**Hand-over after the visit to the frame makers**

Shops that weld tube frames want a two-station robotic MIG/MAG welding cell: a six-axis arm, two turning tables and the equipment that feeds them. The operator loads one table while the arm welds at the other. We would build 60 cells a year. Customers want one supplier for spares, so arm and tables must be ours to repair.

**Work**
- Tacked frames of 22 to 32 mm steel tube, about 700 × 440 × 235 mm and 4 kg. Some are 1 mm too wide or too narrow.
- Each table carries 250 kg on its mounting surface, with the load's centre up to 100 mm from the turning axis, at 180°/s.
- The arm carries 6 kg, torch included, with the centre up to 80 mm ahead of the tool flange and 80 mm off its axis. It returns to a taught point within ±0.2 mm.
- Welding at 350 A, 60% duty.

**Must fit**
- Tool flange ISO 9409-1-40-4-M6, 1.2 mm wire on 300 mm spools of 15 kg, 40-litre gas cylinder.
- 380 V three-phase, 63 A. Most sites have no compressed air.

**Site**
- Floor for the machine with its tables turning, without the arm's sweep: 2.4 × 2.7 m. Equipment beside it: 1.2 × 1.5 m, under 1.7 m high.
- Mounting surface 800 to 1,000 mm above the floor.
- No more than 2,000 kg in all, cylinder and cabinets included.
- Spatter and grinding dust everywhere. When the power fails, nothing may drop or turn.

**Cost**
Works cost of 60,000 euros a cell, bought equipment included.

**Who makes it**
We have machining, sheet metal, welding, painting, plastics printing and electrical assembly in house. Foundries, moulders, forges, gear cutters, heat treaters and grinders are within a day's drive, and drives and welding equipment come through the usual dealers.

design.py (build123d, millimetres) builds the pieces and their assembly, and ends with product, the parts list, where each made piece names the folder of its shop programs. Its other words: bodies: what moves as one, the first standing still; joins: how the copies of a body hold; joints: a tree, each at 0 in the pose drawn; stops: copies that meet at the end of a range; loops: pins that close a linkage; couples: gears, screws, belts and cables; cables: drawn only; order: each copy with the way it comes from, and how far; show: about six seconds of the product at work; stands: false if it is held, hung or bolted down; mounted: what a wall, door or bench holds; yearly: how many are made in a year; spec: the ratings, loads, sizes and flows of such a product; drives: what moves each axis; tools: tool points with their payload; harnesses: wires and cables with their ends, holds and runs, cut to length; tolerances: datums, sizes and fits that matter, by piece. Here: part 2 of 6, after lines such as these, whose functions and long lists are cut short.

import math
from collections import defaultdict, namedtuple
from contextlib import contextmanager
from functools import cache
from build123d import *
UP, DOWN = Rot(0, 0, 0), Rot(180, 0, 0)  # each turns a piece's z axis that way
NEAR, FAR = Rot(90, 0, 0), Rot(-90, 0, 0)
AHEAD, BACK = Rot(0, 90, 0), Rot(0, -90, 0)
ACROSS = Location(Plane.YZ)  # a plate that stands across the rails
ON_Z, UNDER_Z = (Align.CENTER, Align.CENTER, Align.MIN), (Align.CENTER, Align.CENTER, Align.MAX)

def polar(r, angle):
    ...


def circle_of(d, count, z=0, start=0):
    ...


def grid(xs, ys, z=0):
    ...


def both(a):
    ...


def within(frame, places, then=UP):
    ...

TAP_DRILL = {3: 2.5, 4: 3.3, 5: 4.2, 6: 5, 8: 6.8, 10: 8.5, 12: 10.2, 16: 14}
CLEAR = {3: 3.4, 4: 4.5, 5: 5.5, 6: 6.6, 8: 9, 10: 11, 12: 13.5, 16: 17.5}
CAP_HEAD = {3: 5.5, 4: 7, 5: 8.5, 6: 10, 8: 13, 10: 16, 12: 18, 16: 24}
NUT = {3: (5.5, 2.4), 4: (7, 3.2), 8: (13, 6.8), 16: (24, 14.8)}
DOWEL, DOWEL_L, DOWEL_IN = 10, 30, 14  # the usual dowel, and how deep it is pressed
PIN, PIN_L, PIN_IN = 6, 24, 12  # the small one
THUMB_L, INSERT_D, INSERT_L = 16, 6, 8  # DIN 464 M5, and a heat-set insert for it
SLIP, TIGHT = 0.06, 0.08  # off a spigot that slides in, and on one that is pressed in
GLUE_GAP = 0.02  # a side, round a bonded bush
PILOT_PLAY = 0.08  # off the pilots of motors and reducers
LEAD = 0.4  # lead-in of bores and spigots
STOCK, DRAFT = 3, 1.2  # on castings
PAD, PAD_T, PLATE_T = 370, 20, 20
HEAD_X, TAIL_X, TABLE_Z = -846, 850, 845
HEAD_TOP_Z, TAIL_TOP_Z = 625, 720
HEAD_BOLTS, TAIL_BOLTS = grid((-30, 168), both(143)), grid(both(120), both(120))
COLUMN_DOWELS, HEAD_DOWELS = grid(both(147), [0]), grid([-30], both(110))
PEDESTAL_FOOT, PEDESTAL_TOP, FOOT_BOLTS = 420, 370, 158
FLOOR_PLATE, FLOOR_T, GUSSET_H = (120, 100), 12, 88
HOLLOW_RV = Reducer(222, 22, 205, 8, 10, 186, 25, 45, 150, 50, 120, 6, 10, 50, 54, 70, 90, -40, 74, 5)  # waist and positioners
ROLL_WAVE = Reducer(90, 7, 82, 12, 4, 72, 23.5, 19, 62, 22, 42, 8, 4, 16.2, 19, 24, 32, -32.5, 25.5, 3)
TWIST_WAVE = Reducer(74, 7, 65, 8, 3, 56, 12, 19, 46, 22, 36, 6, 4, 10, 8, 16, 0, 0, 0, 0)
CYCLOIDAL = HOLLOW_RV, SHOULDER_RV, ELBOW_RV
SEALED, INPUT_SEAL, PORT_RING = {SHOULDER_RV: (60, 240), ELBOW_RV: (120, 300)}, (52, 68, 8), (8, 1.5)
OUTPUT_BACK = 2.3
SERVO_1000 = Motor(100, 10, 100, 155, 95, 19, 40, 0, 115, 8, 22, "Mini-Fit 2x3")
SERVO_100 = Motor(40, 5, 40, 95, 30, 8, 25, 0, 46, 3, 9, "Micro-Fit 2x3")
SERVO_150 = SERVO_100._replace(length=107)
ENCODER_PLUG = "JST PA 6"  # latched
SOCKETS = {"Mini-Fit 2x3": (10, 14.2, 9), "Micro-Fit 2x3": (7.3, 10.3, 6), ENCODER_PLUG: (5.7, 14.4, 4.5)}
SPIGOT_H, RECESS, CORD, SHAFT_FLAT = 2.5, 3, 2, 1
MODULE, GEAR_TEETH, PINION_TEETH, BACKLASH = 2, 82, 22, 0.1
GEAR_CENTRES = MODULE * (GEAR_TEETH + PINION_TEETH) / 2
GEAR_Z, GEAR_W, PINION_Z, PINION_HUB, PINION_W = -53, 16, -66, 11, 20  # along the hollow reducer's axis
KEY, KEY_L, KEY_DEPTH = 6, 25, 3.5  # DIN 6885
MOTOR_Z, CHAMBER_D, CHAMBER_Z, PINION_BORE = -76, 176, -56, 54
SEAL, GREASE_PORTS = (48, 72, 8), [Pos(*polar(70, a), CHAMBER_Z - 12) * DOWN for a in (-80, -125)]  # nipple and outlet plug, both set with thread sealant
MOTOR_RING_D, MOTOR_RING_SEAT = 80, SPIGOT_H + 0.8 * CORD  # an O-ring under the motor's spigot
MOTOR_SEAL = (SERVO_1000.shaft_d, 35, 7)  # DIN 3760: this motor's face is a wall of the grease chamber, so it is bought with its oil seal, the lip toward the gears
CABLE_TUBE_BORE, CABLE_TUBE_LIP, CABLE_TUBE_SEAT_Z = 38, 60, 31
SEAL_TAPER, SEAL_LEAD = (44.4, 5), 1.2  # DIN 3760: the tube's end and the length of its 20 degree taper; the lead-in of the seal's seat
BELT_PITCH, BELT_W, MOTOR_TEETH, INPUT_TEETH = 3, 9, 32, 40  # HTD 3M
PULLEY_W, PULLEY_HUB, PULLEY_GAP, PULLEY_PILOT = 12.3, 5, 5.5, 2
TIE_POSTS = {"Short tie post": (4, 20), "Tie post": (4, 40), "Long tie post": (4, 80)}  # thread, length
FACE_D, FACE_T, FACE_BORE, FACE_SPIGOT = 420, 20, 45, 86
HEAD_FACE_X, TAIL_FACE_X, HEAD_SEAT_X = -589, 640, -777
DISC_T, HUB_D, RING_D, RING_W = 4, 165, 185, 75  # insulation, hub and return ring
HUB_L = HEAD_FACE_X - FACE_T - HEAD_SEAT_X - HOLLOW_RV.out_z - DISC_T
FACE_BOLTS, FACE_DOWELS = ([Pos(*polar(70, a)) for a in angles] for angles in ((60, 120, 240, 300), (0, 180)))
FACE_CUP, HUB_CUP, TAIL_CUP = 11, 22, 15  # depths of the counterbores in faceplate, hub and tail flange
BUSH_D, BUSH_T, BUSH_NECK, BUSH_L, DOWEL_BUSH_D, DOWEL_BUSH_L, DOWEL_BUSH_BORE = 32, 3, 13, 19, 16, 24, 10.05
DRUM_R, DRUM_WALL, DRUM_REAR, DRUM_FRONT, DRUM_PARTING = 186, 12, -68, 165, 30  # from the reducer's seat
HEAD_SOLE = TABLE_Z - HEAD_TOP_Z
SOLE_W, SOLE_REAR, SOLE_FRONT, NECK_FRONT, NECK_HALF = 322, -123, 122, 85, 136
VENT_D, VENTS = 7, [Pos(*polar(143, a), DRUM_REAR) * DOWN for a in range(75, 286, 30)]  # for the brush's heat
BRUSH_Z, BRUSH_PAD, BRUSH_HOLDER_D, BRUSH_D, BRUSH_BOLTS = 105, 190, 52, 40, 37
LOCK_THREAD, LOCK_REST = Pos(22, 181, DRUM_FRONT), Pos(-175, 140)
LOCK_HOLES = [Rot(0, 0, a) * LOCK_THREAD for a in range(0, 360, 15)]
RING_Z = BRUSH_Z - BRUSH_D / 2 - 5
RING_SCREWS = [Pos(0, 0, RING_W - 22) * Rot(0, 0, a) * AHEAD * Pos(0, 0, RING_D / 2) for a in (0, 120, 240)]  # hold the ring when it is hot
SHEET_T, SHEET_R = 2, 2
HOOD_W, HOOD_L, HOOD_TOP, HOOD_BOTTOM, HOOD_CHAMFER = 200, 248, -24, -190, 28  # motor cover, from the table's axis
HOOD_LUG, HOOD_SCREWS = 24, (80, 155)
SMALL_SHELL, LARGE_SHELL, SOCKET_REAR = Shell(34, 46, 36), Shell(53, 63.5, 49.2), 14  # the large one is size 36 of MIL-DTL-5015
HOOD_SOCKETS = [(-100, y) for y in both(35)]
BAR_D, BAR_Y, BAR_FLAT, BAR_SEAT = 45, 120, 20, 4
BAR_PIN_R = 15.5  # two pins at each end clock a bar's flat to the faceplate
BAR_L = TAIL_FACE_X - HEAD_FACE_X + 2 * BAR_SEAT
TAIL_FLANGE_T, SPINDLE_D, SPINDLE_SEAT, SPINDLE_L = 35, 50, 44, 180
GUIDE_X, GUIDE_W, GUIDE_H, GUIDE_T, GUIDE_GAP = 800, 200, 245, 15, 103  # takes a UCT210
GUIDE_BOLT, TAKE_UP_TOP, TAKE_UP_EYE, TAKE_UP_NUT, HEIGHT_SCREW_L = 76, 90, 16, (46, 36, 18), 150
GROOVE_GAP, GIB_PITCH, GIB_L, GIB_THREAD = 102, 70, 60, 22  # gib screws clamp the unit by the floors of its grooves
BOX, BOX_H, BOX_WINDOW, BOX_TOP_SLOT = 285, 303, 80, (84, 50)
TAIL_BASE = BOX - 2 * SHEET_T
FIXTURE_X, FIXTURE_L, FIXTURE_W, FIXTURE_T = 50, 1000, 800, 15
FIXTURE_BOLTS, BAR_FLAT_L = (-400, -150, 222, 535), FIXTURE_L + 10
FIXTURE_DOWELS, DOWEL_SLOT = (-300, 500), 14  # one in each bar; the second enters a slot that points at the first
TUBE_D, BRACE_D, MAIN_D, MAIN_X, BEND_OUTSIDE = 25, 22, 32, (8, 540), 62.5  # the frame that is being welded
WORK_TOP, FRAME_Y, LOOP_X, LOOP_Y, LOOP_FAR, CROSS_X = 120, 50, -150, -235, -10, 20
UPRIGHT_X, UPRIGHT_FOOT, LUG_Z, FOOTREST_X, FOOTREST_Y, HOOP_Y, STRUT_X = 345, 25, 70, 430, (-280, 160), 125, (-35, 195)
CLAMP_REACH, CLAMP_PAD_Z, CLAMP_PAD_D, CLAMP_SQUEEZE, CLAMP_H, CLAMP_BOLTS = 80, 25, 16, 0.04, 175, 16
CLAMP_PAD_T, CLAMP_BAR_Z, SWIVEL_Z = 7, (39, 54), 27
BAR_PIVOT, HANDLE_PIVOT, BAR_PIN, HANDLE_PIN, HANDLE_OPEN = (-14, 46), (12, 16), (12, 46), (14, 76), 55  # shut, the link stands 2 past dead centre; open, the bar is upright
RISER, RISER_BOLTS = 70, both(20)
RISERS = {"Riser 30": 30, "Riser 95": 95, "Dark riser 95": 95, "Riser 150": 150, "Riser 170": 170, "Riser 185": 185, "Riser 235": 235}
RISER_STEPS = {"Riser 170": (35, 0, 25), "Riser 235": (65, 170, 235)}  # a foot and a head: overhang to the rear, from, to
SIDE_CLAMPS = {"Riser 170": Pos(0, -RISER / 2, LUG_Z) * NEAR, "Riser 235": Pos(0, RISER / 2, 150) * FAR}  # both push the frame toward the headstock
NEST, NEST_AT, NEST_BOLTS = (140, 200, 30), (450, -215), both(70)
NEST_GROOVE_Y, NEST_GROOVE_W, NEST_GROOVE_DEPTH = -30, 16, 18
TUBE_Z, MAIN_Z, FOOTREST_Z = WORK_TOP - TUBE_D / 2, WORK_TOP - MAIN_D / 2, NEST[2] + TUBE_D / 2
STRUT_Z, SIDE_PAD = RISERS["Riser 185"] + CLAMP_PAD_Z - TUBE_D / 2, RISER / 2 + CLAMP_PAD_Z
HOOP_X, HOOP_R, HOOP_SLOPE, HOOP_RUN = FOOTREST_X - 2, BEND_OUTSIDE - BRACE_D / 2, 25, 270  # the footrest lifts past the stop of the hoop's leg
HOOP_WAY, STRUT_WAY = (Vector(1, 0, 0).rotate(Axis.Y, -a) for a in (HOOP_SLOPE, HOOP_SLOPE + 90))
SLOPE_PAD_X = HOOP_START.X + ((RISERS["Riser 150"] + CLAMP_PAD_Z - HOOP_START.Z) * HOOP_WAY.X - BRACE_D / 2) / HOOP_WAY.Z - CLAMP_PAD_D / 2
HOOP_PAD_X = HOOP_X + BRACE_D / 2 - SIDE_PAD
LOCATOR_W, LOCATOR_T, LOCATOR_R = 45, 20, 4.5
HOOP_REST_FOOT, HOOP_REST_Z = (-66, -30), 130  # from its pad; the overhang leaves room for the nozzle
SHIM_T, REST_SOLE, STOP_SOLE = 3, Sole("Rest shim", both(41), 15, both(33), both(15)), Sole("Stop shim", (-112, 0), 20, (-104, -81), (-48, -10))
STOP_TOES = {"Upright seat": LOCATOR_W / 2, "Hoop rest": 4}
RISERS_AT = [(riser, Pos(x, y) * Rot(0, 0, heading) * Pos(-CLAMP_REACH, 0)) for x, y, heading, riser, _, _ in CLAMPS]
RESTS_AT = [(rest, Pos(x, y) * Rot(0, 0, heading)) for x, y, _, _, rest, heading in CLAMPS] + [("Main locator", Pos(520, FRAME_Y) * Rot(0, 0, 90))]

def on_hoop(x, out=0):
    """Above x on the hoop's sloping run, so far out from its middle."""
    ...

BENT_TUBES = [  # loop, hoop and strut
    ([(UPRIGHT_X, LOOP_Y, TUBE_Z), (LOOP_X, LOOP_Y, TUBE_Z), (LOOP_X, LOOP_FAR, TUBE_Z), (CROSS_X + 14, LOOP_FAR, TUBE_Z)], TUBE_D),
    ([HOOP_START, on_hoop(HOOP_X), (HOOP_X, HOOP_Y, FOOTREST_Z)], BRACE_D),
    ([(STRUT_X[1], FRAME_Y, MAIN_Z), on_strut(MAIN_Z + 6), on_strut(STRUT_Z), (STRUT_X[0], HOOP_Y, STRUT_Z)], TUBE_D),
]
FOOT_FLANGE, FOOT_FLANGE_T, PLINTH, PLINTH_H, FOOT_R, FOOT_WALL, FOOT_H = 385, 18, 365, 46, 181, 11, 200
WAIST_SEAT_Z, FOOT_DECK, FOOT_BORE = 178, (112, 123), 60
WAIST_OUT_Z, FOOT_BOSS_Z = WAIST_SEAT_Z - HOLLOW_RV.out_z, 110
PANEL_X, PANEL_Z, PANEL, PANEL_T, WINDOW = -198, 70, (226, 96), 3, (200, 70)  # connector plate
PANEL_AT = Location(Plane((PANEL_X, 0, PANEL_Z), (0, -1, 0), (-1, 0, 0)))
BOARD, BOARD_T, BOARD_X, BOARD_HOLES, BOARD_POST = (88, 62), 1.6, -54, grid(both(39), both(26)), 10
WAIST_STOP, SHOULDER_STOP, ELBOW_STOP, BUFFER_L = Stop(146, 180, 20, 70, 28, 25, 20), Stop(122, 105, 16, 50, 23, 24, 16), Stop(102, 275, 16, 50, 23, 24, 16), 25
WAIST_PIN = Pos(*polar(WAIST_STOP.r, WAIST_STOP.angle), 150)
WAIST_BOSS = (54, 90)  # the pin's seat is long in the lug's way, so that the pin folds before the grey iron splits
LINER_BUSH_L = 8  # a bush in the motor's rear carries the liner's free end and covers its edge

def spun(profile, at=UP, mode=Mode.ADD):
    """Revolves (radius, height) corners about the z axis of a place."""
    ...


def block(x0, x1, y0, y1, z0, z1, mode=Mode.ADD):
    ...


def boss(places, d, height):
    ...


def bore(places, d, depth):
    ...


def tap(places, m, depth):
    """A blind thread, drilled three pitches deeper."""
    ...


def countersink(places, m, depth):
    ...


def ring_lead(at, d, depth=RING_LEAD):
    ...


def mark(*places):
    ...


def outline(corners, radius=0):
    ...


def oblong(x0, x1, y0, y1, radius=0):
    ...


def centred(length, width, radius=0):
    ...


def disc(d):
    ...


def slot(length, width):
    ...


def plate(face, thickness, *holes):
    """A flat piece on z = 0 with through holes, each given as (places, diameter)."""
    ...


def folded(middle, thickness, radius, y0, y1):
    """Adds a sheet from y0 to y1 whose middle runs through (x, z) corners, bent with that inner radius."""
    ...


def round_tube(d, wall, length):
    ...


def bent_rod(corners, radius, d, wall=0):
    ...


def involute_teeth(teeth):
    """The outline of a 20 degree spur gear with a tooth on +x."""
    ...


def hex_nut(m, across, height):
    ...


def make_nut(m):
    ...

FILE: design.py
def make_grease_nipple():
    with BuildPart() as part:
        with BuildSketch():
            RegularPolygon(3.5, 6, major_radius=False)
        extrude(amount=3)
        spun([(0, -5.5), (3, -5.5), (3, 3), (2.3, 5.5), (3.2, 7.5), (2, 10), (0, 10)])
    return part.part


def make_dowel(d, length):
    with BuildPart() as part:
        Cylinder((d + 0.01) / 2, length, align=ON_Z)  # m6
        chamfer(part.edges().filter_by(GeomType.CIRCLE), d / 10)
    return part.part


def make_thumb_screw():
    with BuildPart() as part:  # its knurl is left off
        spun([(0, -THUMB_L), (2.5, -THUMB_L), (2.5, 0), (5, 0), (5, 7.5), (10, 7.5), (10, 11.5), (0, 11.5)])
    return part.part


def standoff(m, length):
    with BuildPart() as part:
        with BuildSketch():
            RegularPolygon(CAP_HEAD[m] / 2, 6, major_radius=False)
        extrude(amount=length)
        boss([DOWN], m, 2 * m)
        bore([Pos(0, 0, length)], m, 2 * m)
    return part.part


def make_short_tie_post():
    return standoff(*TIE_POSTS["Short tie post"])


def make_tie_post():
    return standoff(*TIE_POSTS["Tie post"])


def make_long_tie_post():
    return standoff(*TIE_POSTS["Long tie post"])


def make_board_post():
    return hex_nut(3, NUT[3][0], BOARD_POST)


def socket_screws(shell):
    return grid(both(shell.bolts / 2), both(shell.bolts / 2))


def socket_shell(shell):
    with BuildPart() as part:
        add(plate(centred(shell.flange, shell.flange, 4), 3, (socket_screws(shell), CLEAR[3])))
        boss([Pos(0, 0, -SOCKET_REAR)], shell.hole - 1, SOCKET_REAR + 22)
        bore([Pos(0, 0, 22)], shell.hole - 6, 12)
    return part.part


# ================================================================ bought drives
def flange_bolts(unit, z=0):
    return circle_of(unit.bolts, unit.count, z, 180 / unit.count)


def output_bolts(unit, z):
    return circle_of(unit.out_bolts, unit.out_count, z, 30)


def output_dowels(unit, z):
    return circle_of(unit.out_bolts, 2 if unit in CYCLOIDAL else 1, z)


def link_dowel(unit, z):
    """Foot and upper arm are centred by their recesses, so one dowel clocks each of them, in a slot that points at the axis"""
    return output_dowels(unit, z)[0]


def link_slot(unit, z):
    return link_dowel(unit, z) * slot(DOWEL_SLOT, DOWEL + SLIP / 2)


def grease_ways(unit, z):
    return [Pos(*polar(unit.out_bolts / 2, a), z) for a in SEALED[unit]]


def input_seals(unit):
    """In the case and in the output; both lips look toward the gears."""
    return Pos(0, 0, RECESS + 1 - unit.below), Pos(0, 0, OUTPUT_BACK + INPUT_SEAL[2]) * DOWN


def hub_bolts(unit, z):
    return circle_of(unit.hub_bolts, 6 if unit.hub_m > 3 else 3, z)


def motor_bolts(motor, z=0):
    return circle_of(motor.bolts, 4, z, 45)


def motor_post(motor):
    return Pos(0, -motor.socket_x - 5, -motor.length) * DOWN


def reducer_case(unit, motor=None):
    r, groove, hole = (unit.pilot - PILOT_PLAY) / 2, unit.pilot / 2 - 0.8 * CORD, unit.in_d / 2 + 0.4
    with BuildPart() as part:
        spun([(hole, -unit.below), (r - 0.8, -unit.below), (r, 0.8 - unit.below), (r, 0), (unit.flange / 2, 0), (unit.flange / 2, unit.flange_t), (r, unit.flange_t),
              (r, unit.top - 0.8), (r - 0.8, unit.top), (unit.out_d / 2 + 0.4, unit.top), (unit.out_d / 2 + 0.4, 2), (hole, 2)])
        bore(flange_bolts(unit, unit.flange_t), CLEAR[unit.m], unit.flange_t)
        if unit in CYCLOIDAL:  # groove of the O-ring
            spun([(groove, -7.4), (r, -7.4), (r, -4.6), (groove, -4.6)], mode=Mode.SUBTRACT)
        if motor:
            bore([Pos(0, 0, -unit.below) * DOWN], motor.spigot, RECESS)
            bore(within(UP, motor_bolts(motor, -unit.below), DOWN), motor.m, 2.2 * motor.m)
        if unit in SEALED:
            bore([input_seals(unit)[0] * Pos(0, 0, INPUT_SEAL[2])], INPUT_SEAL[1], unit.below)
    return part.part


def reducer_output(unit):
    r = (unit.out_d - PILOT_PLAY) / 2
    with BuildPart() as part:
        spun([(unit.out_bore / 2, OUTPUT_BACK), (r, OUTPUT_BACK), (r, unit.out_z - 0.5), (r - 0.5, unit.out_z), (unit.out_bore / 2, unit.out_z)])
        bore(output_bolts(unit, unit.out_z), unit.out_m, 2 * unit.out_m)
        if unit in CYCLOIDAL:
            bore(output_dowels(unit, unit.out_z), DOWEL, DOWEL_IN)
        if unit in SEALED:
            bore([input_seals(unit)[1] * DOWN], INPUT_SEAL[1], INPUT_SEAL[2])
            bore([input_seals(unit)[1]], unit.in_d + 0.8, 0.4)
            bore(grease_ways(unit, unit.out_z), TAP_DRILL[6], unit.out_z)
        if unit is TWIST_WAVE:
            bore(output_dowels(unit, unit.out_z), 4, 6)
        if unit is HOLLOW_RV:
            bore([Pos(0, 0, unit.out_z)], CABLE_TUBE_LIP + 0.4, RECESS)
    return part.part


def reducer_input(unit):
    with BuildPart() as part:
        low = unit.hub_z or RECESS + 0.5 - unit.below
        high = OUTPUT_BACK + (INPUT_SEAL[2] if unit in SEALED else -0.5)
        boss([Pos(0, 0, low)], unit.in_d, high - low)
        if unit.hub_d:
            boss([Pos(0, 0, low)], unit.hub_d - SLIP, -unit.below - 0.4 - low)
            bore(within(UP, hub_bolts(unit, low), DOWN), unit.hub_m, 2.2 * unit.hub_m)
        bore([Pos(0, 0, high)], unit.in_bore, high - low)
        if not unit.hub_d:  # a key of its own runs in the motor's shaft
            block(unit.in_bore / 2 - 2 * SHAFT_FLAT + 0.2, unit.in_bore / 2 + 1, *both(unit.in_bore / 8), low, 1.8)
    return part.part


def o_ring(unit):
    with BuildPart() as part:
        Torus(unit.pilot / 2 - 0.3 * CORD, CORD / 2)
    return part.part


def make_motor_o_ring():
    with BuildPart() as part:
        Torus((MOTOR_RING_D - CORD) / 2, CORD / 2)
    return part.part


def motor_case(motor):
    with BuildPart() as part:
        if motor.bore:
            boss([DOWN], motor.flange, motor.flange_t)
            boss([DOWN], motor.body, motor.length)
            bore([motor_post(motor)], 4, 9)
        else:
            extrude(centred(motor.flange, motor.flange, 0.1 * motor.flange), -motor.flange_t)
            with BuildSketch():
                Rectangle(motor.body, motor.body)
                chamfer(vertices(), 0.3 * motor.body)
            extrude(amount=-0.78 * motor.length)
            boss([DOWN], 0.9 * motor.body, motor.length)
        boss([UP], motor.spigot - PILOT_PLAY, SPIGOT_H)
        bore(motor_bolts(motor), CLEAR[motor.m], motor.flange_t)
        bore([Pos(0, 0, SPIGOT_H)], motor.shaft_d + 0.6, SPIGOT_H + motor.length * (1 if motor.bore else 0.8))
        if motor is SERVO_1000:
            bore([Pos(0, 0, SPIGOT_H)], *MOTOR_SEAL[1:])
        for x, plug in ((motor.socket_x, motor.power), (-motor.socket_x, ENCODER_PLUG)):
            with Locations((x, 0, -motor.length)):
                Box(*SOCKETS[plug], align=ON_Z, mode=Mode.SUBTRACT)
    return part.part


KEY_AT = Pos(SERVO_1000.shaft_d / 2 - KEY_DEPTH, 0, 24) * AHEAD


def make_key():
    return plate(slot(KEY_L, KEY), KEY)


def motor_shaft(motor):
    r, rear = motor.shaft_d / 2, LINER_BUSH_L + 2 - motor.length if motor.bore else -0.79 * motor.length
    with BuildPart() as part:
        spun([(motor.bore / 2, rear), (r, rear), (r, motor.shaft_l - 0.5), (r - 0.5, motor.shaft_l), (motor.bore / 2, motor.shaft_l)])
        if motor is SERVO_1000:
            add(KEY_AT * make_key(), mode=Mode.SUBTRACT)
        elif motor in (SERVO_100, SERVO_150):
            block(r - SHAFT_FLAT, r, *both(r), RECESS, motor.shaft_l, Mode.SUBTRACT)
        else:
            block(r - 2 * SHAFT_FLAT, r, *both(r / 4 + 0.01), RECESS, motor.shaft_l, Mode.SUBTRACT)
    return part.part


def make_port_o_ring():
    with BuildPart() as part:
        Torus(sum(PORT_RING) / 2, PORT_RING[1] / 2)
    return part.part


def lip_seal(shaft, seat, width):
    with BuildPart() as part:
        inner, outer = shaft / 2, seat / 2 + 0.12
        spun([(inner + 1, 0), (outer, 0), (outer, width), (outer - 2, width), (outer - 2, 2), (inner + 3, 2), (inner + 2, width - 1), (inner - 0.2, width - 2)])
    return part.part


def make_shaft_seal():
    return lip_seal(*SEAL)


def make_input_seal():
    return lip_seal(*INPUT_SEAL)


def make_motor_seal():
    return lip_seal(*MOTOR_SEAL)


def pitch_radius(teeth):
    return teeth * BELT_PITCH / (2 * math.pi)


def pulley_rim(teeth, z):
    """Adds teeth between two flanges."""
    r = pitch_radius(teeth) - 0.38
    with BuildSketch(Plane.XY.offset(z), mode=Mode.PRIVATE) as toothed:
        Circle(r)
        with PolarLocations(r - 0.3, teeth):
            Circle(0.95, mode=Mode.SUBTRACT)
    extrude(toothed.sketch, PULLEY_W)
    boss([Pos(0, 0, z), Pos(0, 0, z + PULLEY_W - 1)], 2 * r + 4, 1)


PULLEY_SCREW = Pos(10, 0, PULLEY_HUB / 2) * AHEAD


def make_motor_pulley():
    with BuildPart() as part:
        boss([UP], 20, PULLEY_HUB)
        pulley_rim(MOTOR_TEETH, PULLEY_HUB)
        Hole(SERVO_100.shaft_d / 2)
        bore([PULLEY_SCREW], 3, 8)
    return part.part


def make_input_pulley():
    with BuildPart() as part:
        pulley_rim(INPUT_TEETH, 0)
        Hole(ROLL_WAVE.in_bore / 2)
        bore([DOWN], ROLL_WAVE.hub_d, PULLEY_PILOT)
        bore(hub_bolts(ROLL_WAVE, PULLEY_W), CLEAR[3], PULLEY_W)
    return part.part


def belt(centres):
    """From the reducer's pulley at the origin to the motor's on +x; its teeth are left off"""
    with BuildPart() as part:
        for out, mode in ((0.8, Mode.ADD), (-0.38, Mode.SUBTRACT)):
            large, small = pitch_radius(INPUT_TEETH) + out, pitch_radius(MOTOR_TEETH) + out
            angle = math.degrees(math.acos((large - small) / centres))
            (x0, y0), (x1, y1) = polar(large, angle), polar(small, angle)
            with BuildSketch():
                with BuildLine():
                    ThreePointArc((x0, y0), (-large, 0), (x0, -y0))
                    Line((x0, -y0), (centres + x1, -y1))
                    ThreePointArc((centres + x1, -y1), (centres + small, 0), (centres + x1, y1))
                    Line((centres + x1, y1), (x0, y0))
                make_face()
            extrude(amount=BELT_W / 2, both=True, mode=mode)
    return part.part


# ================================================================ the drive that the waist and both positioners share
GEAR_R, PINION_R, PINION_L = MODULE * (GEAR_TEETH / 2 + 1), MODULE * (PINION_TEETH / 2 + 1), PINION_HUB + PINION_W
CENTRE_GEAR = [(HOLLOW_RV.in_bore / 2, 0), (GEAR_R, 0), (GEAR_R, GEAR_W), (HOLLOW_RV.hub_d / 2, GEAR_W), (HOLLOW_RV.hub_d / 2, GEAR_W - RECESS), (HOLLOW_RV.in_bore / 2, GEAR_W - RECESS)]
PINION = [(SERVO_1000.shaft_d / 2, 0), (18, 0), (18, PINION_HUB), (PINION_R, PINION_HUB), (PINION_R, PINION_L), (SERVO_1000.shaft_d / 2, PINION_L)]
KEY_TOP = SERVO_1000.shaft_d / 2 - KEY_DEPTH + KEY
# The seal's track is hardened and ground, and passes the reducer's bore with 1 to spare all round; the pilot is 16 deep in its seat before the taper meets the lip.
CABLE_TUBE_END, CABLE_TUBE_SEAT = DRUM_REAR + 1, HOLLOW_RV.out_bore + TIGHT
CABLE_TUBE = [(CABLE_TUBE_BORE / 2, CABLE_TUBE_END + 2), (CABLE_TUBE_BORE / 2 + 1, CABLE_TUBE_END), (SEAL_TAPER[0] / 2, CABLE_TUBE_END), (SEAL[0] / 2, CABLE_TUBE_END + SEAL_TAPER[1]),
              (SEAL[0] / 2, CABLE_TUBE_SEAT_Z - 4), (CABLE_TUBE_SEAT / 2, CABLE_TUBE_SEAT_Z), (CABLE_TUBE_SEAT / 2, HOLLOW_RV.out_z - RECESS),
              (CABLE_TUBE_LIP / 2, HOLLOW_RV.out_z - RECESS), (CABLE_TUBE_LIP / 2, HOLLOW_RV.out_z), (CABLE_TUBE_BORE / 2, HOLLOW_RV.out_z)]


def led_in(profile):
    """An anticlockwise (radius, height) profile with its square outside corners chamfered."""
    points, out = [Vector(*p) for p in profile], []
    for before, p, after in zip(points[-1:] + points, points, points[1:] + points[:1]):
        a, b = (p - before).normalized(), (after - p).normalized()
        out += [p - a * LEAD, p + b * LEAD] if p.X > 0 and a.cross(b).Z > 0.99 else [p]
    return [(p.X, p.Y) for p in out]


def turned(profile):
    with BuildPart() as part:
        spun(led_in(profile))
    return part.part


def make_centre_gear():
    with BuildPart() as part:
        spun(led_in(CENTRE_GEAR))
        extrude(involute_teeth(GEAR_TEETH), GEAR_W, dir=(0, 0, 1), mode=Mode.INTERSECT)
        bore(within(UP, hub_bolts(HOLLOW_RV, 0), DOWN), CLEAR[5], GEAR_W)
        bore(within(UP, hub_bolts(HOLLOW_RV, 0), DOWN), 9.5, 5)
    return part.part


def make_pinion():
    with BuildPart() as part:
        spun(led_in(PINION))
        extrude(involute_teeth(PINION_TEETH), PINION_L, dir=(0, 0, 1), mode=Mode.INTERSECT)
        block(0, KEY_TOP + 0.3, *both(KEY / 2), 0, PINION_L, Mode.SUBTRACT)
        bore([Pos(18, 0, PINION_HUB / 2) * AHEAD], 5, 10)
    return part.part


def make_cable_tube():
    return turned(CABLE_TUBE)


MOTOR_SEAT = Pos(GEAR_CENTRES, 0, MOTOR_Z)
CHAMBER = [(HOLLOW_RV.pilot, 0, -HOLLOW_RV.below - 1), (CHAMBER_D, -HOLLOW_RV.below - 1, CHAMBER_Z), (SEAL[1], CHAMBER_Z, CHAMBER_Z - SEAL[2]),
           (SEAL[0] + 4, CHAMBER_Z - SEAL[2], MOTOR_Z)]  # diameter, top and floor of each step
PINION_BORE_DEPTH = 44


def cored_chamber(at):
    spun([(0, 2 * STOCK), (CHAMBER_D / 2 - STOCK + 2, 2 * STOCK), (CHAMBER_D / 2 - STOCK, CHAMBER_Z + STOCK), (22, CHAMBER_Z + STOCK), (21, MOTOR_Z - STOCK), (0, MOTOR_Z - STOCK)], at, Mode.SUBTRACT)


def machined_chamber(at):
    """Seats of reducer, seal and motor, with the room of the gear pair between them."""
    for d, top, floor in CHAMBER:
        bore([at * Pos(0, 0, top)], d, top - floor)
    ring_lead(at, HOLLOW_RV.pilot)
    ring_lead(at * Pos(0, 0, CHAMBER_Z), SEAL[1], SEAL_LEAD)
    tap(within(at, flange_bolts(HOLLOW_RV)), HOLLOW_RV.m, 21)
    bore(within(at * Pos(0, 0, -2), GREASE_PORTS), 6, 16)
    bore([at * MOTOR_SEAT * DOWN], SERVO_1000.spigot, RECESS)
    bore([at * MOTOR_SEAT * DOWN], MOTOR_RING_D, MOTOR_RING_SEAT)
    bore([at * MOTOR_SEAT * DOWN], PINION_BORE, PINION_BORE_DEPTH)
    tap(within(at * MOTOR_SEAT, motor_bolts(SERVO_1000), DOWN), SERVO_1000.m, 12)


# ================================================================ headstock
HEAD_SEAT = Pos(HEAD_SEAT_X, 0, 0) * AHEAD  # the housing's x points down
SOLE_BOLTS, SOLE_DOWELS = ([Pos(HEAD_SOLE, p.position.Y, HEAD_X + p.position.X - HEAD_SEAT_X) * AHEAD for p in places] for places in (HEAD_BOLTS, HEAD_DOWELS))
DRUM_MARK, FACE_MARK = Pos(2.6 - DRUM_R, 0, DRUM_FRONT - 8) * BACK, Pos(-FACE_D / 2, 0, FACE_T / 2) * BACK
BRUSH_AT = Pos(0, BRUSH_PAD, BRUSH_Z) * FAR
HOOD_BOLTS = [Pos(x, side * HOOD_W / 2, DRUM_REAR - 14) * turn for side, turn in ((-1, NEAR), (1, FAR)) for x in HOOD_SCREWS]


def drafted(face, parting, low, high):
    """Adds a prism that narrows both ways from the parting."""
    extrude(Pos(0, 0, parting) * face, high - parting, taper=DRAFT)
    extrude(Pos(0, 0, parting) * -face, parting - low, taper=DRAFT)


def hollow_foot():
    with BuildPart(mode=Mode.PRIVATE) as part:
        extrude(Pos(100, 0, 0) * ACROSS * oblong(*both(NECK_HALF - DRUM_WALL - 2), DRUM_REAR + DRUM_WALL + 2, NECK_FRONT - DRUM_WALL, 10), HEAD_SOLE - 90)
        Cylinder(DRUM_R, 2 * DRUM_FRONT, mode=Mode.SUBTRACT)
    return part.part


@cache
def headstock_casting():
    inner = DRUM_R - DRUM_WALL
    with BuildPart() as part:
        drafted(disc(2 * DRUM_R), DRUM_PARTING, DRUM_REAR, DRUM_FRONT)
        neck = [(100, NECK_HALF), (158, NECK_HALF), (HEAD_SOLE - PLATE_T + 4, 152)]
        drafted(outline([*[(x, -y) for x, y in neck], *neck[::-1]]), DRUM_PARTING, DRUM_REAR + 2, NECK_FRONT)
        drafted(oblong(HEAD_SOLE - PLATE_T - 2, HEAD_SOLE + 2 * STOCK, *both(SOLE_W / 2 + 2)), DRUM_PARTING, SOLE_REAR, SOLE_FRONT)
        extrude(Pos(0, 0, DRUM_PARTING) * oblong(-36, 36, inner - 8, BRUSH_PAD + 2 * STOCK), DRUM_FRONT - DRUM_PARTING, taper=DRAFT)  # brush pad
        rear = Pos(0, 0, DRUM_REAR + 3) * DOWN
        extrude(rear * Pos(GEAR_CENTRES, 0) * centred(110, 110, 8), DRUM_REAR + 3 - MOTOR_Z + STOCK, taper=DRAFT)
        for y in both(HOOD_W / 2 - 8):
            extrude(rear * Pos(118, y) * centred(100, 22, 4), HOOD_LUG + 3, taper=DRAFT)
        spun([(0, STOCK), (inner - 10, STOCK), (inner - 4, STOCK + 6), (inner, DRUM_FRONT), (0, DRUM_FRONT)], mode=Mode.SUBTRACT)
        with BuildSketch(Plane.XY.offset(2 * STOCK)):  # lightening round the reducer's seat
            with BuildLine(mode=Mode.PRIVATE) as arc:
                CenterArc((0, 0), 143, 50, 260)
            SlotArc(arc.edge(), 38)
        extrude(amount=DRUM_REAR + DRUM_WALL - 2 * STOCK, mode=Mode.SUBTRACT)
        spun([(128, -18), (158, -18), (160, 2 * STOCK), (126, 2 * STOCK)], mode=Mode.SUBTRACT)
        add(hollow_foot(), mode=Mode.SUBTRACT)
        cored_chamber(UP)
    return part.part


def make_headstock_housing():
    with BuildPart() as part:
        add(headstock_casting())
        block(HEAD_SOLE, HEAD_SOLE + 20, *both(SOLE_W), *both(200), Mode.SUBTRACT)
        block(*both(50), BRUSH_PAD, BRUSH_PAD + 20, *both(200), Mode.SUBTRACT)
        bore([Pos(0, 0, 2 * STOCK)], HOLLOW_RV.flange + 6, 2 * STOCK)
        block(GEAR_CENTRES - 60, GEAR_CENTRES + 60, *both(60), MOTOR_Z, MOTOR_Z - 10, Mode.SUBTRACT)
        for side in (-1, 1):
            block(50, 180, side * HOOD_W / 2, side * (HOOD_W / 2 + 10), DRUM_REAR - 1, DRUM_REAR - 40, Mode.SUBTRACT)
        machined_chamber(UP)
        bore([BRUSH_AT], BRUSH_HOLDER_D, 24)
        tap(within(BRUSH_AT, grid([0], both(BRUSH_BOLTS))), 6, 10)
        tap([LOCK_THREAD], 10, 30)
        bore(SOLE_BOLTS, 12, PLATE_T + 3)
        bore(SOLE_DOWELS, DOWEL, PLATE_T + 3)
        mark(DRUM_MARK)
        tap(HOOD_BOLTS, 5, 10)
        bore(VENTS, VENT_D, DRUM_WALL)
    return part.part


HOOD_HALF, HOOD_LOW = (HOOD_W + SHEET_T) / 2, HOOD_BOTTOM + SHEET_T / 2
MOTOR_COVER = [(-HOOD_HALF, HOOD_BOTTOM), (-HOOD_HALF, HOOD_TOP - HOOD_CHAMFER), (HOOD_CHAMFER - HOOD_HALF, HOOD_TOP), (HOOD_HALF - HOOD_CHAMFER, HOOD_TOP),
               (HOOD_HALF, HOOD_TOP - HOOD_CHAMFER), (HOOD_HALF, HOOD_BOTTOM)]
MOTOR_COVER_END = [(SHEET_T / 2 - HOOD_L, HOOD_TOP - SHEET_T / 2), (SHEET_T / 2 - HOOD_L, HOOD_LOW + HOOD_CHAMFER), (SHEET_T / 2 + HOOD_CHAMFER - HOOD_L, HOOD_LOW), (0, HOOD_LOW)]


def make_motor_cover():
    with BuildPart() as part:
        folded(MOTOR_COVER, SHEET_T, SHEET_R, 0, HOOD_L)
        corner = outline([(HOOD_L - HOOD_CHAMFER, HOOD_BOTTOM), (HOOD_L, HOOD_BOTTOM), (HOOD_L, HOOD_BOTTOM + HOOD_CHAMFER)])
        extrude(ACROSS * corner, HOOD_W, both=True, mode=Mode.SUBTRACT)
        bore([Pos(HOOD_W, 13, -x) * AHEAD for x in HOOD_SCREWS], CLEAR[5], 2 * HOOD_W)
    return part.part


HOOD_SOCKET_AT = [Pos(-HOOD_L, y, z) * BACK for z, y in HOOD_SOCKETS]


def make_motor_cover_end():
    with BuildPart() as part:
        folded(MOTOR_COVER_END, SHEET_T, SHEET_R, *both(HOOD_W / 2))
        for side in (-1, 1):
            corner = outline([(side * (HOOD_HALF - HOOD_CHAMFER - 2), HOOD_TOP), (side * HOOD_HALF, HOOD_TOP), (side * HOOD_HALF, HOOD_TOP - HOOD_CHAMFER - 2)])
            extrude(ACROSS * corner, -HOOD_L, mode=Mode.SUBTRACT)
        for at in HOOD_SOCKET_AT:
            bore([at], SMALL_SHELL.hole, SHEET_T)
            bore(within(at, socket_screws(SMALL_SHELL)), CLEAR[3], SHEET_T)
    return part.part


SPIGOT_R = (FACE_SPIGOT - SLIP) / 2

INSULATING_DISC = [(FACE_BORE / 2, 0), (HOLLOW_RV.out_d / 2 + SLIP, 0), (HOLLOW_RV.out_d / 2 + SLIP, -RECESS), (HUB_D / 2, -RECESS), (HUB_D / 2, DISC_T), (SPIGOT_R, DISC_T),
                   (SPIGOT_R, DISC_T + SPIGOT_H), (FACE_BORE / 2, DISC_T + SPIGOT_H)]
RING_SHOULDER = RING_Z + RING_W - HOLLOW_RV.out_z - DISC_T
HEAD_HUB = [(FACE_SPIGOT / 2, 0), (HUB_D / 2 - 1, 0), (HUB_D / 2 - 1, RING_SHOULDER - RING_W - 3), ((HUB_D + TIGHT) / 2, RING_SHOULDER - RING_W), ((HUB_D + TIGHT) / 2, RING_SHOULDER),
            (HUB_D / 2 + 4, RING_SHOULDER), (HUB_D / 2 + 4, HUB_L), (SPIGOT_R, HUB_L), (SPIGOT_R, HUB_L + SPIGOT_H), (38, HUB_L + SPIGOT_H), (38, RECESS), (FACE_SPIGOT / 2, RECESS)]
RETURN_RING = [(HUB_D / 2, 0), (RING_D / 2, 0), (RING_D / 2, RING_W), (HUB_D / 2, RING_W)]
INSULATING_BUSH = [(5.15, -BUSH_L), (BUSH_NECK / 2 - 0.1, -BUSH_L), (BUSH_NECK / 2 - 0.1, 0), (BUSH_D / 2 - 0.2, 0), (BUSH_D / 2 - 0.2, BUSH_T), (5.15, BUSH_T)]
# The dowels' bushes slide into the hub and are set with epoxy, so that their bores stay a slip fit; the insulating disc shuts them in.
DOWEL_BUSH = [(DOWEL_BUSH_BORE / 2, 0), (DOWEL_BUSH_D / 2 - GLUE_GAP, 0), (DOWEL_BUSH_D / 2 - GLUE_GAP, DOWEL_BUSH_L), (DOWEL_BUSH_BORE / 2, DOWEL_BUSH_L)]
HUB_BUSHES, HUB_DOWELS = within(UP, output_dowels(HOLLOW_RV, 0), DOWN), within(Pos(0, 0, HUB_L), FACE_DOWELS)


def make_insulating_disc():
    with BuildPart() as part:
        spun(led_in(INSULATING_DISC))
        bore(output_bolts(HOLLOW_RV, DISC_T) + output_dowels(HOLLOW_RV, DISC_T), CLEAR[10], DISC_T)
    return part.part


def make_head_hub():
    """Its six screws are tightened to 30 kN, which is 62 MPa on their bushes and holds 2,000 N m by friction."""
    with BuildPart() as part:
        spun(led_in(HEAD_HUB))
        bore(output_bolts(HOLLOW_RV, HUB_L), BUSH_NECK, HUB_L)  # below the bushes an air gap insulates the screws
        bore(output_bolts(HOLLOW_RV, HUB_L), BUSH_D, HUB_CUP)
        bore(HUB_BUSHES, DOWEL_BUSH_D, DOWEL_BUSH_L + 2)
        bore(HUB_DOWELS, DOWEL, DOWEL_IN + 2)
        tap(within(Pos(0, 0, HUB_L), FACE_BOLTS), 10, 19)
        tap(within(Pos(0, 0, RING_SHOULDER - RING_W), RING_SCREWS), 6, 22)
    return part.part


def make_dowel_bush():
    return turned(DOWEL_BUSH)


def make_return_ring():
    with BuildPart() as part:
        spun(led_in(RETURN_RING))
        countersink(RING_SCREWS, 6, 12)
    return part.part


def make_insulating_bush():
    return turned(INSULATING_BUSH)


def welding_socket(places):
    """Takes a 50-70 welding plug of IEC 60974-12"""
    boss(places, 30, 24)
    bore(within(UP, places, Pos(0, 0, 24)), 13, 20)


def make_brush_holder():
    reach = BRUSH_PAD - RING_D / 2 - 4
    with BuildPart() as part:
        add(plate(centred(60, 92, 12), 8, (grid([0], both(BRUSH_BOLTS)), CLEAR[6])))
        boss([DOWN], BRUSH_HOLDER_D - 0.4, reach)
        bore([Pos(0, 0, -reach) * DOWN], BRUSH_D + 0.2, 46)
        welding_socket([UP])
    return part.part


def make_brush():
    with BuildPart() as part:
        boss([Pos(0, 0, -3)], BRUSH_D, 53)
        bore([Pos(0, BRUSH_D, -RING_D / 2) * FAR], RING_D, 2 * BRUSH_D)  # bedded to the ring
    return part.part


BAR_PLACES, BAR_DOWELS = grid([0], both(BAR_Y)), grid(FIXTURE_DOWELS, [0], BAR_FLAT)
BAR_ENDS = [Pos(HEAD_FACE_X - BAR_SEAT, 0, 0) * BACK, Pos(TAIL_FACE_X + BAR_SEAT, 0, 0) * AHEAD]
BAR_END_PINS, FACE_PINS = ([pin for at in seats for pin in within(at, grid(both(BAR_PIN_R), [0]))] for seats in (BAR_ENDS, BAR_PLACES))


def faceplate(*holes):
    with BuildPart() as part:
        add(plate(disc(FACE_D), FACE_T, ([UP], FACE_BORE), (BAR_PLACES, CLEAR[16]), (FACE_PINS, PIN), ([Pos(-152, 0)], 11), *holes))
        bore(within(Pos(0, 0, FACE_T), BAR_PLACES), BAR_D + 0.2, BAR_SEAT)
        bore([DOWN], FACE_SPIGOT, RECESS)
    return part.part


def make_faceplate():
    with BuildPart() as part:
        add(faceplate((FACE_BOLTS, CLEAR[10]), (FACE_DOWELS, DOWEL), (LOCK_HOLES, CLEAR[10])))
        bore(within(Pos(0, 0, FACE_T), FACE_BOLTS), 18, FACE_CUP)
        mark(FACE_MARK)
    return part.part


def make_tail_faceplate():
    return faceplate((output_bolts(HOLLOW_RV, 0), 10))


def make_spine_bar():
    with BuildPart() as part:
        boss([Pos(BAR_ENDS[0].position) * AHEAD], BAR_D, BAR_L)
        block(FIXTURE_X - BAR_FLAT_L / 2, FIXTURE_X + BAR_FLAT_L / 2, *both(BAR_D), BAR_FLAT, BAR_D, Mode.SUBTRACT)
        tap(BAR_ENDS, 16, 30)
        bore(BAR_END_PINS, PIN, PIN_IN + 2)
        tap(grid(FIXTURE_BOLTS, [0], BAR_FLAT), 10, 20)
        bore(BAR_DOWELS, DOWEL, DOWEL_L - FIXTURE_T + 3)
    return part.part


# ================================================================ tailstock
TAIL_FLANGE = [(SPINDLE_SEAT / 2, 0), (HOLLOW_RV.out_d / 2, 0), (HOLLOW_RV.out_d / 2, RECESS + 1), (HUB_D / 2, RECESS + 1), (HUB_D / 2, TAIL_FLANGE_T), (SPINDLE_SEAT / 2, TAIL_FLANGE_T)]
GIB_SCREWS = [Pos(side * GUIDE_W / 2, TABLE_Z - TAIL_TOP_Z - PLATE_T + up, GUIDE_T / 2) * turn for side, turn in ((-1, BACK), (1, AHEAD)) for up in both(GIB_PITCH / 2)]
TAIL_SPINDLE = [(0, TAIL_FLANGE_T - 1 - SPINDLE_L), ((SPINDLE_D - 0.02) / 2, TAIL_FLANGE_T - 1 - SPINDLE_L), ((SPINDLE_D - 0.02) / 2, 0), ((SPINDLE_SEAT + TIGHT) / 2, 0),
                ((SPINDLE_SEAT + TIGHT) / 2, TAIL_FLANGE_T - 1), (0, TAIL_FLANGE_T - 1)]
BOX_BOLTS = [Pos(x, side * TAIL_BASE / 2, PLATE_T / 2) * turn for side, turn in ((-1, NEAR), (1, FAR)) for x in both(80)]
TAIL_COVER = [(-BOX / 2, BOX_H - SHEET_T / 2), ((BOX - SHEET_T) / 2, BOX_H - SHEET_T / 2), ((BOX - SHEET_T) / 2, 0)]


def make_tail_flange():
    with BuildPart() as part:
        spun(led_in(TAIL_FLANGE))
        bore(output_bolts(HOLLOW_RV, TAIL_FLANGE_T), BUSH_NECK, TAIL_FLANGE_T)
        bore(output_bolts(HOLLOW_RV, TAIL_FLANGE_T), BUSH_D, TAIL_CUP)
    return part.part


def make_tail_spindle():
    return turned(TAIL_SPINDLE)


def make_tail_base():
    with BuildPart() as part:
        add(plate(centred(TAIL_BASE - 4, TAIL_BASE, 3), PLATE_T, (TAIL_BOLTS, CLEAR[12])))
        tap(BOX_BOLTS, 5, 10)
    return part.part


def make_tail_guide():
    with BuildPart() as part:
        extrude(oblong(*both(GUIDE_W / 2), 0, GUIDE_H), GUIDE_T)
        extrude(oblong(*both(GUIDE_GAP / 2), 25, 2 * GUIDE_H, 8), GUIDE_T, mode=Mode.SUBTRACT)
        tap([Pos(x, GUIDE_H, GUIDE_T / 2) * FAR for x in both(GUIDE_BOLT)], 8, 18)
        bore(GIB_SCREWS, 8, (GUIDE_W - GUIDE_GAP) / 2)
        bore(GIB_SCREWS, CLEAR[8], (GUIDE_W - GUIDE_GAP) / 2 - GIB_THREAD)
    return part.part


def make_tail_gusset():
    return plate(outline([(0, 0), (130, 0), (130, 15), (15, 190), (0, 190)]), FLOOR_T)


def make_tail_crossbar():
    return plate(centred(50, GUIDE_W, 3), PLATE_T, (grid([0], both(GUIDE_BOLT)), CLEAR[8]), ([UP], CLEAR[16]))


def make_take_up_housing():
    with BuildPart() as part:
        extrude(outline([(-58.5, -58), (58.5, -58), (58.5, 45), (41.5, 55), (41.5, TAKE_UP_TOP), (-41.5, TAKE_UP_TOP), (-41.5, 55), (-58.5, 45)], 6), 18.5, both=True)
        for side in (-1, 1):
            block(side * GROOVE_GAP / 2, side * 60, *both(70), *both(8), Mode.SUBTRACT)
        Hole(31.8)
        block(*both(24.5), TAKE_UP_TOP - TAKE_UP_EYE - 19, TAKE_UP_TOP - TAKE_UP_EYE, *both(20), Mode.SUBTRACT)
        bore([Pos(0, TAKE_UP_TOP, 0) * FAR], 29, TAKE_UP_EYE)
    return part.part


def make_take_up_nut():
    return plate(centred(*TAKE_UP_NUT[:2], 3), TAKE_UP_NUT[2], ([UP], 16))


INSERT_SCREWS = [Rot(0, 0, a) * Pos(31.5, 0, 45) * AHEAD for a in (30, 150)]


def make_take_up_insert():
    with BuildPart() as part:
        add(round_tube(63, 6.5, 51.6))
        bore(INSERT_SCREWS, 10, 9)
    return part.part


def make_tail_cover():
    with BuildPart() as part:
        folded(TAIL_COVER, SHEET_T, SHEET_R, *both(BOX / 2))
        extrude(Pos(GUIDE_X - TAIL_X, 0, BOX_H) * slot(*BOX_TOP_SLOT), -SHEET_T, mode=Mode.SUBTRACT)
        bore([Pos(BOX / 2, 0, 138) * AHEAD], BOX_WINDOW, SHEET_T)
    return part.part


def box_end():
    return oblong(*both(TAIL_BASE / 2), 0, BOX_H - SHEET_T, SHEET_R)


def make_tail_cover_side():
    return plate(box_end(), SHEET_T, ([Pos(p.position.X, p.position.Z) for p in BOX_BOLTS[:2]], CLEAR[5]))


def make_tail_cover_front():
    with BuildPart() as part:
        extrude(box_end(), SHEET_T)
        extrude(Rot(0, 0, 90) * slot(2 * (TABLE_Z - TAIL_TOP_Z) + 70, SPINDLE_D + 10), SHEET_T, mode=Mode.SUBTRACT)
    return part.part


# ================================================================ fixture and work
def rest_sole(name):
    """A rest's kind of sole, and its place from the pad."""
    return (STOP_SOLE, Pos(STOP_TOES[name], 0)) if name in STOP_TOES else (REST_SOLE, UP)


def rest_screws(name):
    sole, at = rest_sole(name)
    return within(at, grid(sole.screws, [0], SHIM_T + sole.height))


def rest_pins(name):
    sole, at = rest_sole(name)
    return within(at, grid(sole.pins, [0]))


RISER_SCREWS, CLAMP_SCREWS = grid([0], RISER_BOLTS), grid(both(CLAMP_BOLTS), both(CLAMP_BOLTS))
UNDER_SCREWS = [p for _, at in RISERS_AT for p in within(at, RISER_SCREWS)] + within(Pos(*NEST_AT), grid([0], NEST_BOLTS))
PLATE_THREADS, PLATE_PINS = ([p for name, at in RESTS_AT for p in within(at, holes(name))] for holes in (rest_screws, rest_pins))
PLATE_BOLTS, PLATE_DOWELS = grid(FIXTURE_BOLTS, both(BAR_Y)), [Pos(x, y) for x, y in zip(FIXTURE_DOWELS, both(BAR_Y))]
PLATE_SLOT = PLATE_DOWELS[1] * Rot(0, 0, math.degrees(math.atan2(2 * BAR_Y, FIXTURE_DOWELS[1] - FIXTURE_DOWELS[0])))
PLATE_EYES, PLATE_EYE_D = within(Pos(FIXTURE_X, 0), grid(both(FIXTURE_L / 2 - 55), both(FIXTURE_W / 2 - 50))), 22


def fixture_outline():
    return Pos(FIXTURE_X, 0) * centred(FIXTURE_L, FIXTURE_W, 3)


def make_fixture_plate():
    """The fixture's datum: both sides are ground flat, to 0.1."""
    with BuildPart() as part:
        add(plate(fixture_outline(), FIXTURE_T, (PLATE_BOLTS, CLEAR[10]), (PLATE_DOWELS[:1], DOWEL), (PLATE_EYES, PLATE_EYE_D), (PLATE_THREADS, 6), (PLATE_PINS, PIN)))
        extrude(PLATE_SLOT * slot(DOWEL_SLOT, DOWEL + SLIP / 2), FIXTURE_T, mode=Mode.SUBTRACT)
        countersink(within(UP, UNDER_SCREWS, DOWN), 8, FIXTURE_T)
    return part.part


def riser(name):
    with BuildPart() as part:
        extrude(centred(RISER, RISER, 0 if name in RISER_STEPS else 3), RISERS[name])
        if name in RISER_STEPS:
            overhang, low, high = RISER_STEPS[name]
            block(-RISER / 2 - overhang, 0, *both(RISER / 2), low, high)
            tap(within(SIDE_CLAMPS[name], CLAMP_SCREWS), 5, 11)
        tap(within(DOWN, RISER_SCREWS), 8, 18)
        tap(within(Pos(0, 0, RISERS[name]), CLAMP_SCREWS), 5, 11)
    return part.part


def make_nest():
    with BuildPart() as part:
        extrude(centred(*NEST[:2]), NEST[2])
        extrude(Pos(0, NEST_GROOVE_Y, NEST[2]) * centred(NEST[0], NEST_GROOVE_W), -NEST_GROOVE_DEPTH, mode=Mode.SUBTRACT)
        tap(within(DOWN, grid([0], NEST_BOLTS)), 8, 18)
    return part.part


def rest_post(name):
    left, right = both(LOCATOR_W / 2)
    flat = {"Locator": TUBE_Z, "Strut rest": STRUT_Z, "Low rest": FOOTREST_Z}
    if name in flat:
        return oblong(left, right, 0, flat[name] - TUBE_D / 2)
    if name == "Slope rest":
        return outline([(left, 0), (right, 0), *[(x, on_hoop(SLOPE_PAD_X + x, -BRACE_D / 2).Z) for x in (right, left)]])
    with BuildSketch(mode=Mode.PRIVATE) as sketch:
        if name == "Main locator":  # a 90 degree vee
            root, half = MAIN_Z - MAIN_D / math.sqrt(2), 17
            add(outline([(left, 0), (right, 0), (right, root + half), (half, root + half), (0, root), (-half, root + half), (left, root + half)]))
            corner, radius = (0, root), 8
        elif name == "Upright seat":  # its stop has a lead-in
            stop, back, top = -MAIN_D / 2, -MAIN_D / 2 - 20, LUG_Z + 18
            add(outline([(back, 0), (right, 0), (right, UPRIGHT_FOOT), (stop, UPRIGHT_FOOT), (stop, top - 8), (stop - 3, top), (back, top)]))
            corner, radius = (stop, UPRIGHT_FOOT), LOCATOR_R
        else:  # fills the hoop's bend
            (x0, x1), stop = HOOP_REST_FOOT, HOOP_X - BRACE_D / 2 - HOOP_PAD_X
            high, low = ((x, on_hoop(HOOP_PAD_X + x, -BRACE_D / 2).Z) for x in (stop, x0))
            add(outline([(x0, 0), (x1, 0), (x1, HOOP_REST_Z), (stop, HOOP_REST_Z), high, low]))
            fillet(sketch.vertices().sort_by_distance((x1, HOOP_REST_Z))[0], 15)
            corner, radius = high, HOOP_R - BRACE_D / 2
        fillet(sketch.vertices().sort_by_distance(corner)[0], radius)
    return sketch.face()


def rest_outline(name):
    """With y up, and the origin on the fixture plate under the pad."""
    (sole, at), post = rest_sole(name), rest_post(name)
    top = SHIM_T + sole.height
    with BuildSketch(mode=Mode.PRIVATE) as sketch:
        add([post, at * oblong(*sole.ends, 0, top)])
        add(at * oblong(*sole.ends, 0, SHIM_T), mode=Mode.SUBTRACT)
        roots = post.vertices().group_by(Axis.Y)[0].sort_by(Axis.X)
        fillet([sketch.vertices().sort_by_distance((root.X, top))[0] for root in roots if root.X < at.position.X + sole.ends[1] - LOCATOR_R], LOCATOR_R)
    return sketch.face()


def rest(name):
    with BuildPart() as part:
        extrude(rest_outline(name), LOCATOR_T / 2, both=True)
        bore(within(FAR, rest_screws(name)), CLEAR[6], rest_sole(name)[0].height)
        bore(within(FAR, rest_pins(name), DOWN), PIN, PIN_L - PIN_IN + 3)
    return part.part


def shim(sole):
    return plate(oblong(*sole.ends, *both(LOCATOR_T / 2), 2), SHIM_T, (grid(sole.screws + sole.pins, [0]), CLEAR[6]))


def make_rest_shim():
    return shim(REST_SOLE)


def make_stop_shim():
    return shim(STOP_SOLE)


def on_clamp(pin, y=0):
    return Pos(pin[0], y, pin[1]) * NEAR


def clamp_leaves(face, y):
    """Adds a pair of 3 mm plates."""
    for side in both(y):
        extrude(Pos(0, side, 0) * NEAR * face, 1.5, both=True)


CHEEK_Y, LEG_Y, LEG_W, CLAMP_PIN, STOP_PIN, GRIP_Z = 5.6, 8.7, 16, 6, 5, 105


def make_clamp_base():
    stops = [on_clamp(HANDLE_PIVOT, LEG_Y + 1.5) * Rot(0, 0, a) * Pos(side * (LEG_W + STOP_PIN) / 2, r) for a, side, r in ((0, 1, 17), (HANDLE_OPEN, -1, 27))]
    with BuildPart() as part:
        for side in (-1, 1):
            block(*both(23), side * (CHEEK_Y - 1.5), side * 23, 0, 3)
        clamp_leaves(outline([(-23, 0), (23, 0), (28, 30), (28, 38), (0, 38), (-9, 54), (-18, 54), (-23, 48)]), CHEEK_Y)
        boss([on_clamp(BAR_PIVOT, CHEEK_Y)], CLAMP_PIN, 2 * CHEEK_Y)
        boss([on_clamp(HANDLE_PIVOT, LEG_Y + 1.5)], CLAMP_PIN, 2 * LEG_Y + 3)
        boss(stops, STOP_PIN, 2 * LEG_Y + 3)
        bore(within(Pos(0, 0, 3), CLAMP_SCREWS), CLEAR[5], 3)
    return part.part


def make_clamp_arm():
    with BuildPart() as part:
        extrude(NEAR * oblong(-21, 92, *CLAMP_BAR_Z, 5), 4, both=True)
        boss([Pos(CLAMP_REACH, 0, CLAMP_BAR_Z[0])], 12, CLAMP_BAR_Z[1] - CLAMP_BAR_Z[0])
        boss([Pos(CLAMP_REACH, 0, CLAMP_PAD_Z + CLAMP_PAD_T)], 8, 45)
        add([Pos(CLAMP_REACH, 0, z) * make_nut(8) for z in (CLAMP_BAR_Z[0] - NUT[8][1], CLAMP_BAR_Z[1])])
        bore([on_clamp(BAR_PIVOT, -5), on_clamp(BAR_PIN, -5)], CLAMP_PIN + 0.1, 10)
    return part.part


def make_clamp_pad():
    with BuildPart() as part:
        boss([Pos(CLAMP_REACH, 0, CLAMP_PAD_Z - CLAMP_SQUEEZE)], CLAMP_PAD_D, CLAMP_PAD_T + CLAMP_SQUEEZE)
    return part.part


def make_clamp_swivel_pad():
    """A foot on a ball, which lies square on the hoop's slope under an upright clamp."""
    ball = Pos(CLAMP_REACH, 0, SWIVEL_Z)
    sole = (on_hoop(SLOPE_PAD_X, BRACE_D / 2).Z - RISERS["Riser 150"] - SWIVEL_Z) * HOOP_WAY.X - CLAMP_SQUEEZE
    with BuildPart() as part:
        spun([(0, sole), (CLAMP_PAD_D / 2, sole), (CLAMP_PAD_D / 2, sole + 2.5), (5, 1.5), (0, 1.5)], ball * Rot(HOOP_SLOPE, 0, 0))
        boss([ball], 5, CLAMP_PAD_Z + CLAMP_PAD_T - SWIVEL_Z)
    return part.part


def make_clamp_link():
    with BuildSketch(mode=Mode.PRIVATE) as leaf:
        SlotCenterPoint((Vector(BAR_PIN) + Vector(HANDLE_PIN)) / 2, HANDLE_PIN, 11)
    with BuildPart() as part:
        clamp_leaves(leaf.face(), CHEEK_Y)
        boss([on_clamp(BAR_PIN, CHEEK_Y)], CLAMP_PIN, 2 * CHEEK_Y)
        boss([on_clamp(HANDLE_PIN, LEG_Y + 1.5)], CLAMP_PIN, 2 * LEG_Y + 3)
    return part.part


def make_clamp_handle():
    (x, z), half = HANDLE_PIVOT, LEG_W / 2
    with BuildPart() as part:
        clamp_leaves(oblong(x - half, x + half, z - half, GRIP_Z, 6), LEG_Y)
        block(x - half, x + half, *both(LEG_Y + 1.5), GRIP_Z - 10, GRIP_Z)
        bore([on_clamp(HANDLE_PIVOT, -12), on_clamp(HANDLE_PIN, -12)], CLAMP_PIN + 0.1, 24)
    return part.part


def make_clamp_grip():
    with BuildPart() as part:
        extrude(Pos(HANDLE_PIVOT[0], 0, GRIP_Z) * centred(20, 14, 5), CLAMP_H - GRIP_Z)
        chamfer(part.edges().group_by(Axis.Z)[-1], 3)
    return part.part


def make_work_frame():
    top = RISERS["Riser 170"] + CLAMP_PAD_Z
    with BuildPart() as part:  # its tubes are drawn solid
        boss([Pos(MAIN_X[0], FRAME_Y, MAIN_Z) * AHEAD], MAIN_D, MAIN_X[1] - MAIN_X[0])
        boss([Pos(CROSS_X, FRAME_Y, TUBE_Z) * NEAR], BRACE_D, FRAME_Y - LOOP_Y)
        boss([Pos(FOOTREST_X, FOOTREST_Y[0], FOOTREST_Z) * FAR], TUBE_D, FOOTREST_Y[1] - FOOTREST_Y[0])
        boss([Pos(FOOTREST_X, FRAME_Y, FOOTREST_Z)], BRACE_D, MAIN_Z - FOOTREST_Z)
        spun([(0, UPRIGHT_FOOT), (MAIN_D / 2 - 5, UPRIGHT_FOOT), (MAIN_D / 2, UPRIGHT_FOOT + 5), (MAIN_D / 2, top), (0, top)], Pos(UPRIGHT_X, LOOP_Y))
        boss([Pos(UPRIGHT_X, LOOP_Y, LUG_Z) * AHEAD], BRACE_D, SIDE_PAD)
        for corners, d in BENT_TUBES:
            add(bent_rod(corners, BEND_OUTSIDE - d / 2, d))
    return part.part


def make_riser_30():
    return riser("Riser 30")


def make_riser_95():
    return riser("Riser 95")


def make_dark_riser_95():
    return riser("Dark riser 95")


def make_riser_150():
    return riser("Riser 150")


def make_riser_170():
    return riser("Riser 170")


def make_riser_185():
    return riser("Riser 185")


def make_riser_235():
    return riser("Riser 235")


def make_locator():
    return rest("Locator")


def make_main_locator():
    return rest("Main locator")


def make_upright_seat():
    return rest("Upright seat")


def make_strut_rest():
    return rest("Strut rest")


def make_slope_rest():
    return rest("Slope rest")


def make_hoop_rest():
    return rest("Hoop rest")


def make_low_rest():
    return rest("Low rest")


# ================================================================ arm: foot and turret
FOOT_SCREWS = grid(both(FOOT_BOLTS), both(FOOT_BOLTS), PLINTH_H)
FOOT_SCREW_SEAT = 22


@cache
def foot_casting():
    inner = FOOT_R - FOOT_WALL
    floor = Pos(0, 0, -STOCK)
    with BuildPart() as part:
        extrude(floor * centred(FOOT_FLANGE, FOOT_FLANGE, 12), FOOT_FLANGE_T + STOCK, taper=DRAFT)
        extrude(floor * centred(PLINTH, PLINTH, 12), PLINTH_H + STOCK, taper=DRAFT)
        spun([(0, PLINTH_H), (FOOT_R, PLINTH_H), (FOOT_R - 3.2, FOOT_H), (0, FOOT_H)])
        extrude(floor * oblong(PANEL_X - 2 * STOCK, -100, *both(PANEL[0] / 2 + 5), 6), FOOT_DECK[1] + STOCK, taper=DRAFT)  # connector box
        spun([(0, -STOCK), (inner, -STOCK), (inner - 2, FOOT_DECK[0] - 6), (inner - 8, FOOT_DECK[0]), (84, FOOT_DECK[0]), (80, FOOT_BOSS_Z - STOCK), (FOOT_BORE / 2, FOOT_BOSS_Z - STOCK),
              (FOOT_BORE / 2, WAIST_OUT_Z + RECESS), (84, WAIST_OUT_Z + RECESS), (92, FOOT_DECK[1]), (inner - 10, FOOT_DECK[1]), (inner - 4, FOOT_DECK[1] + 6), (inner - 2, FOOT_H), (0, FOOT_H)],
             mode=Mode.SUBTRACT)
        extrude(Pos(-WAIST_STOP.r, 0, FOOT_DECK[1] - 2) * centred(*WAIST_BOSS, 6), WAIST_PIN.position.Z - FOOT_DECK[1] + 2, taper=DRAFT)  # holds the stop pin
        extrude(PANEL_AT * Pos(0, 0, 10) * centred(*WINDOW, 8), -90, mode=Mode.SUBTRACT)
    return part.part
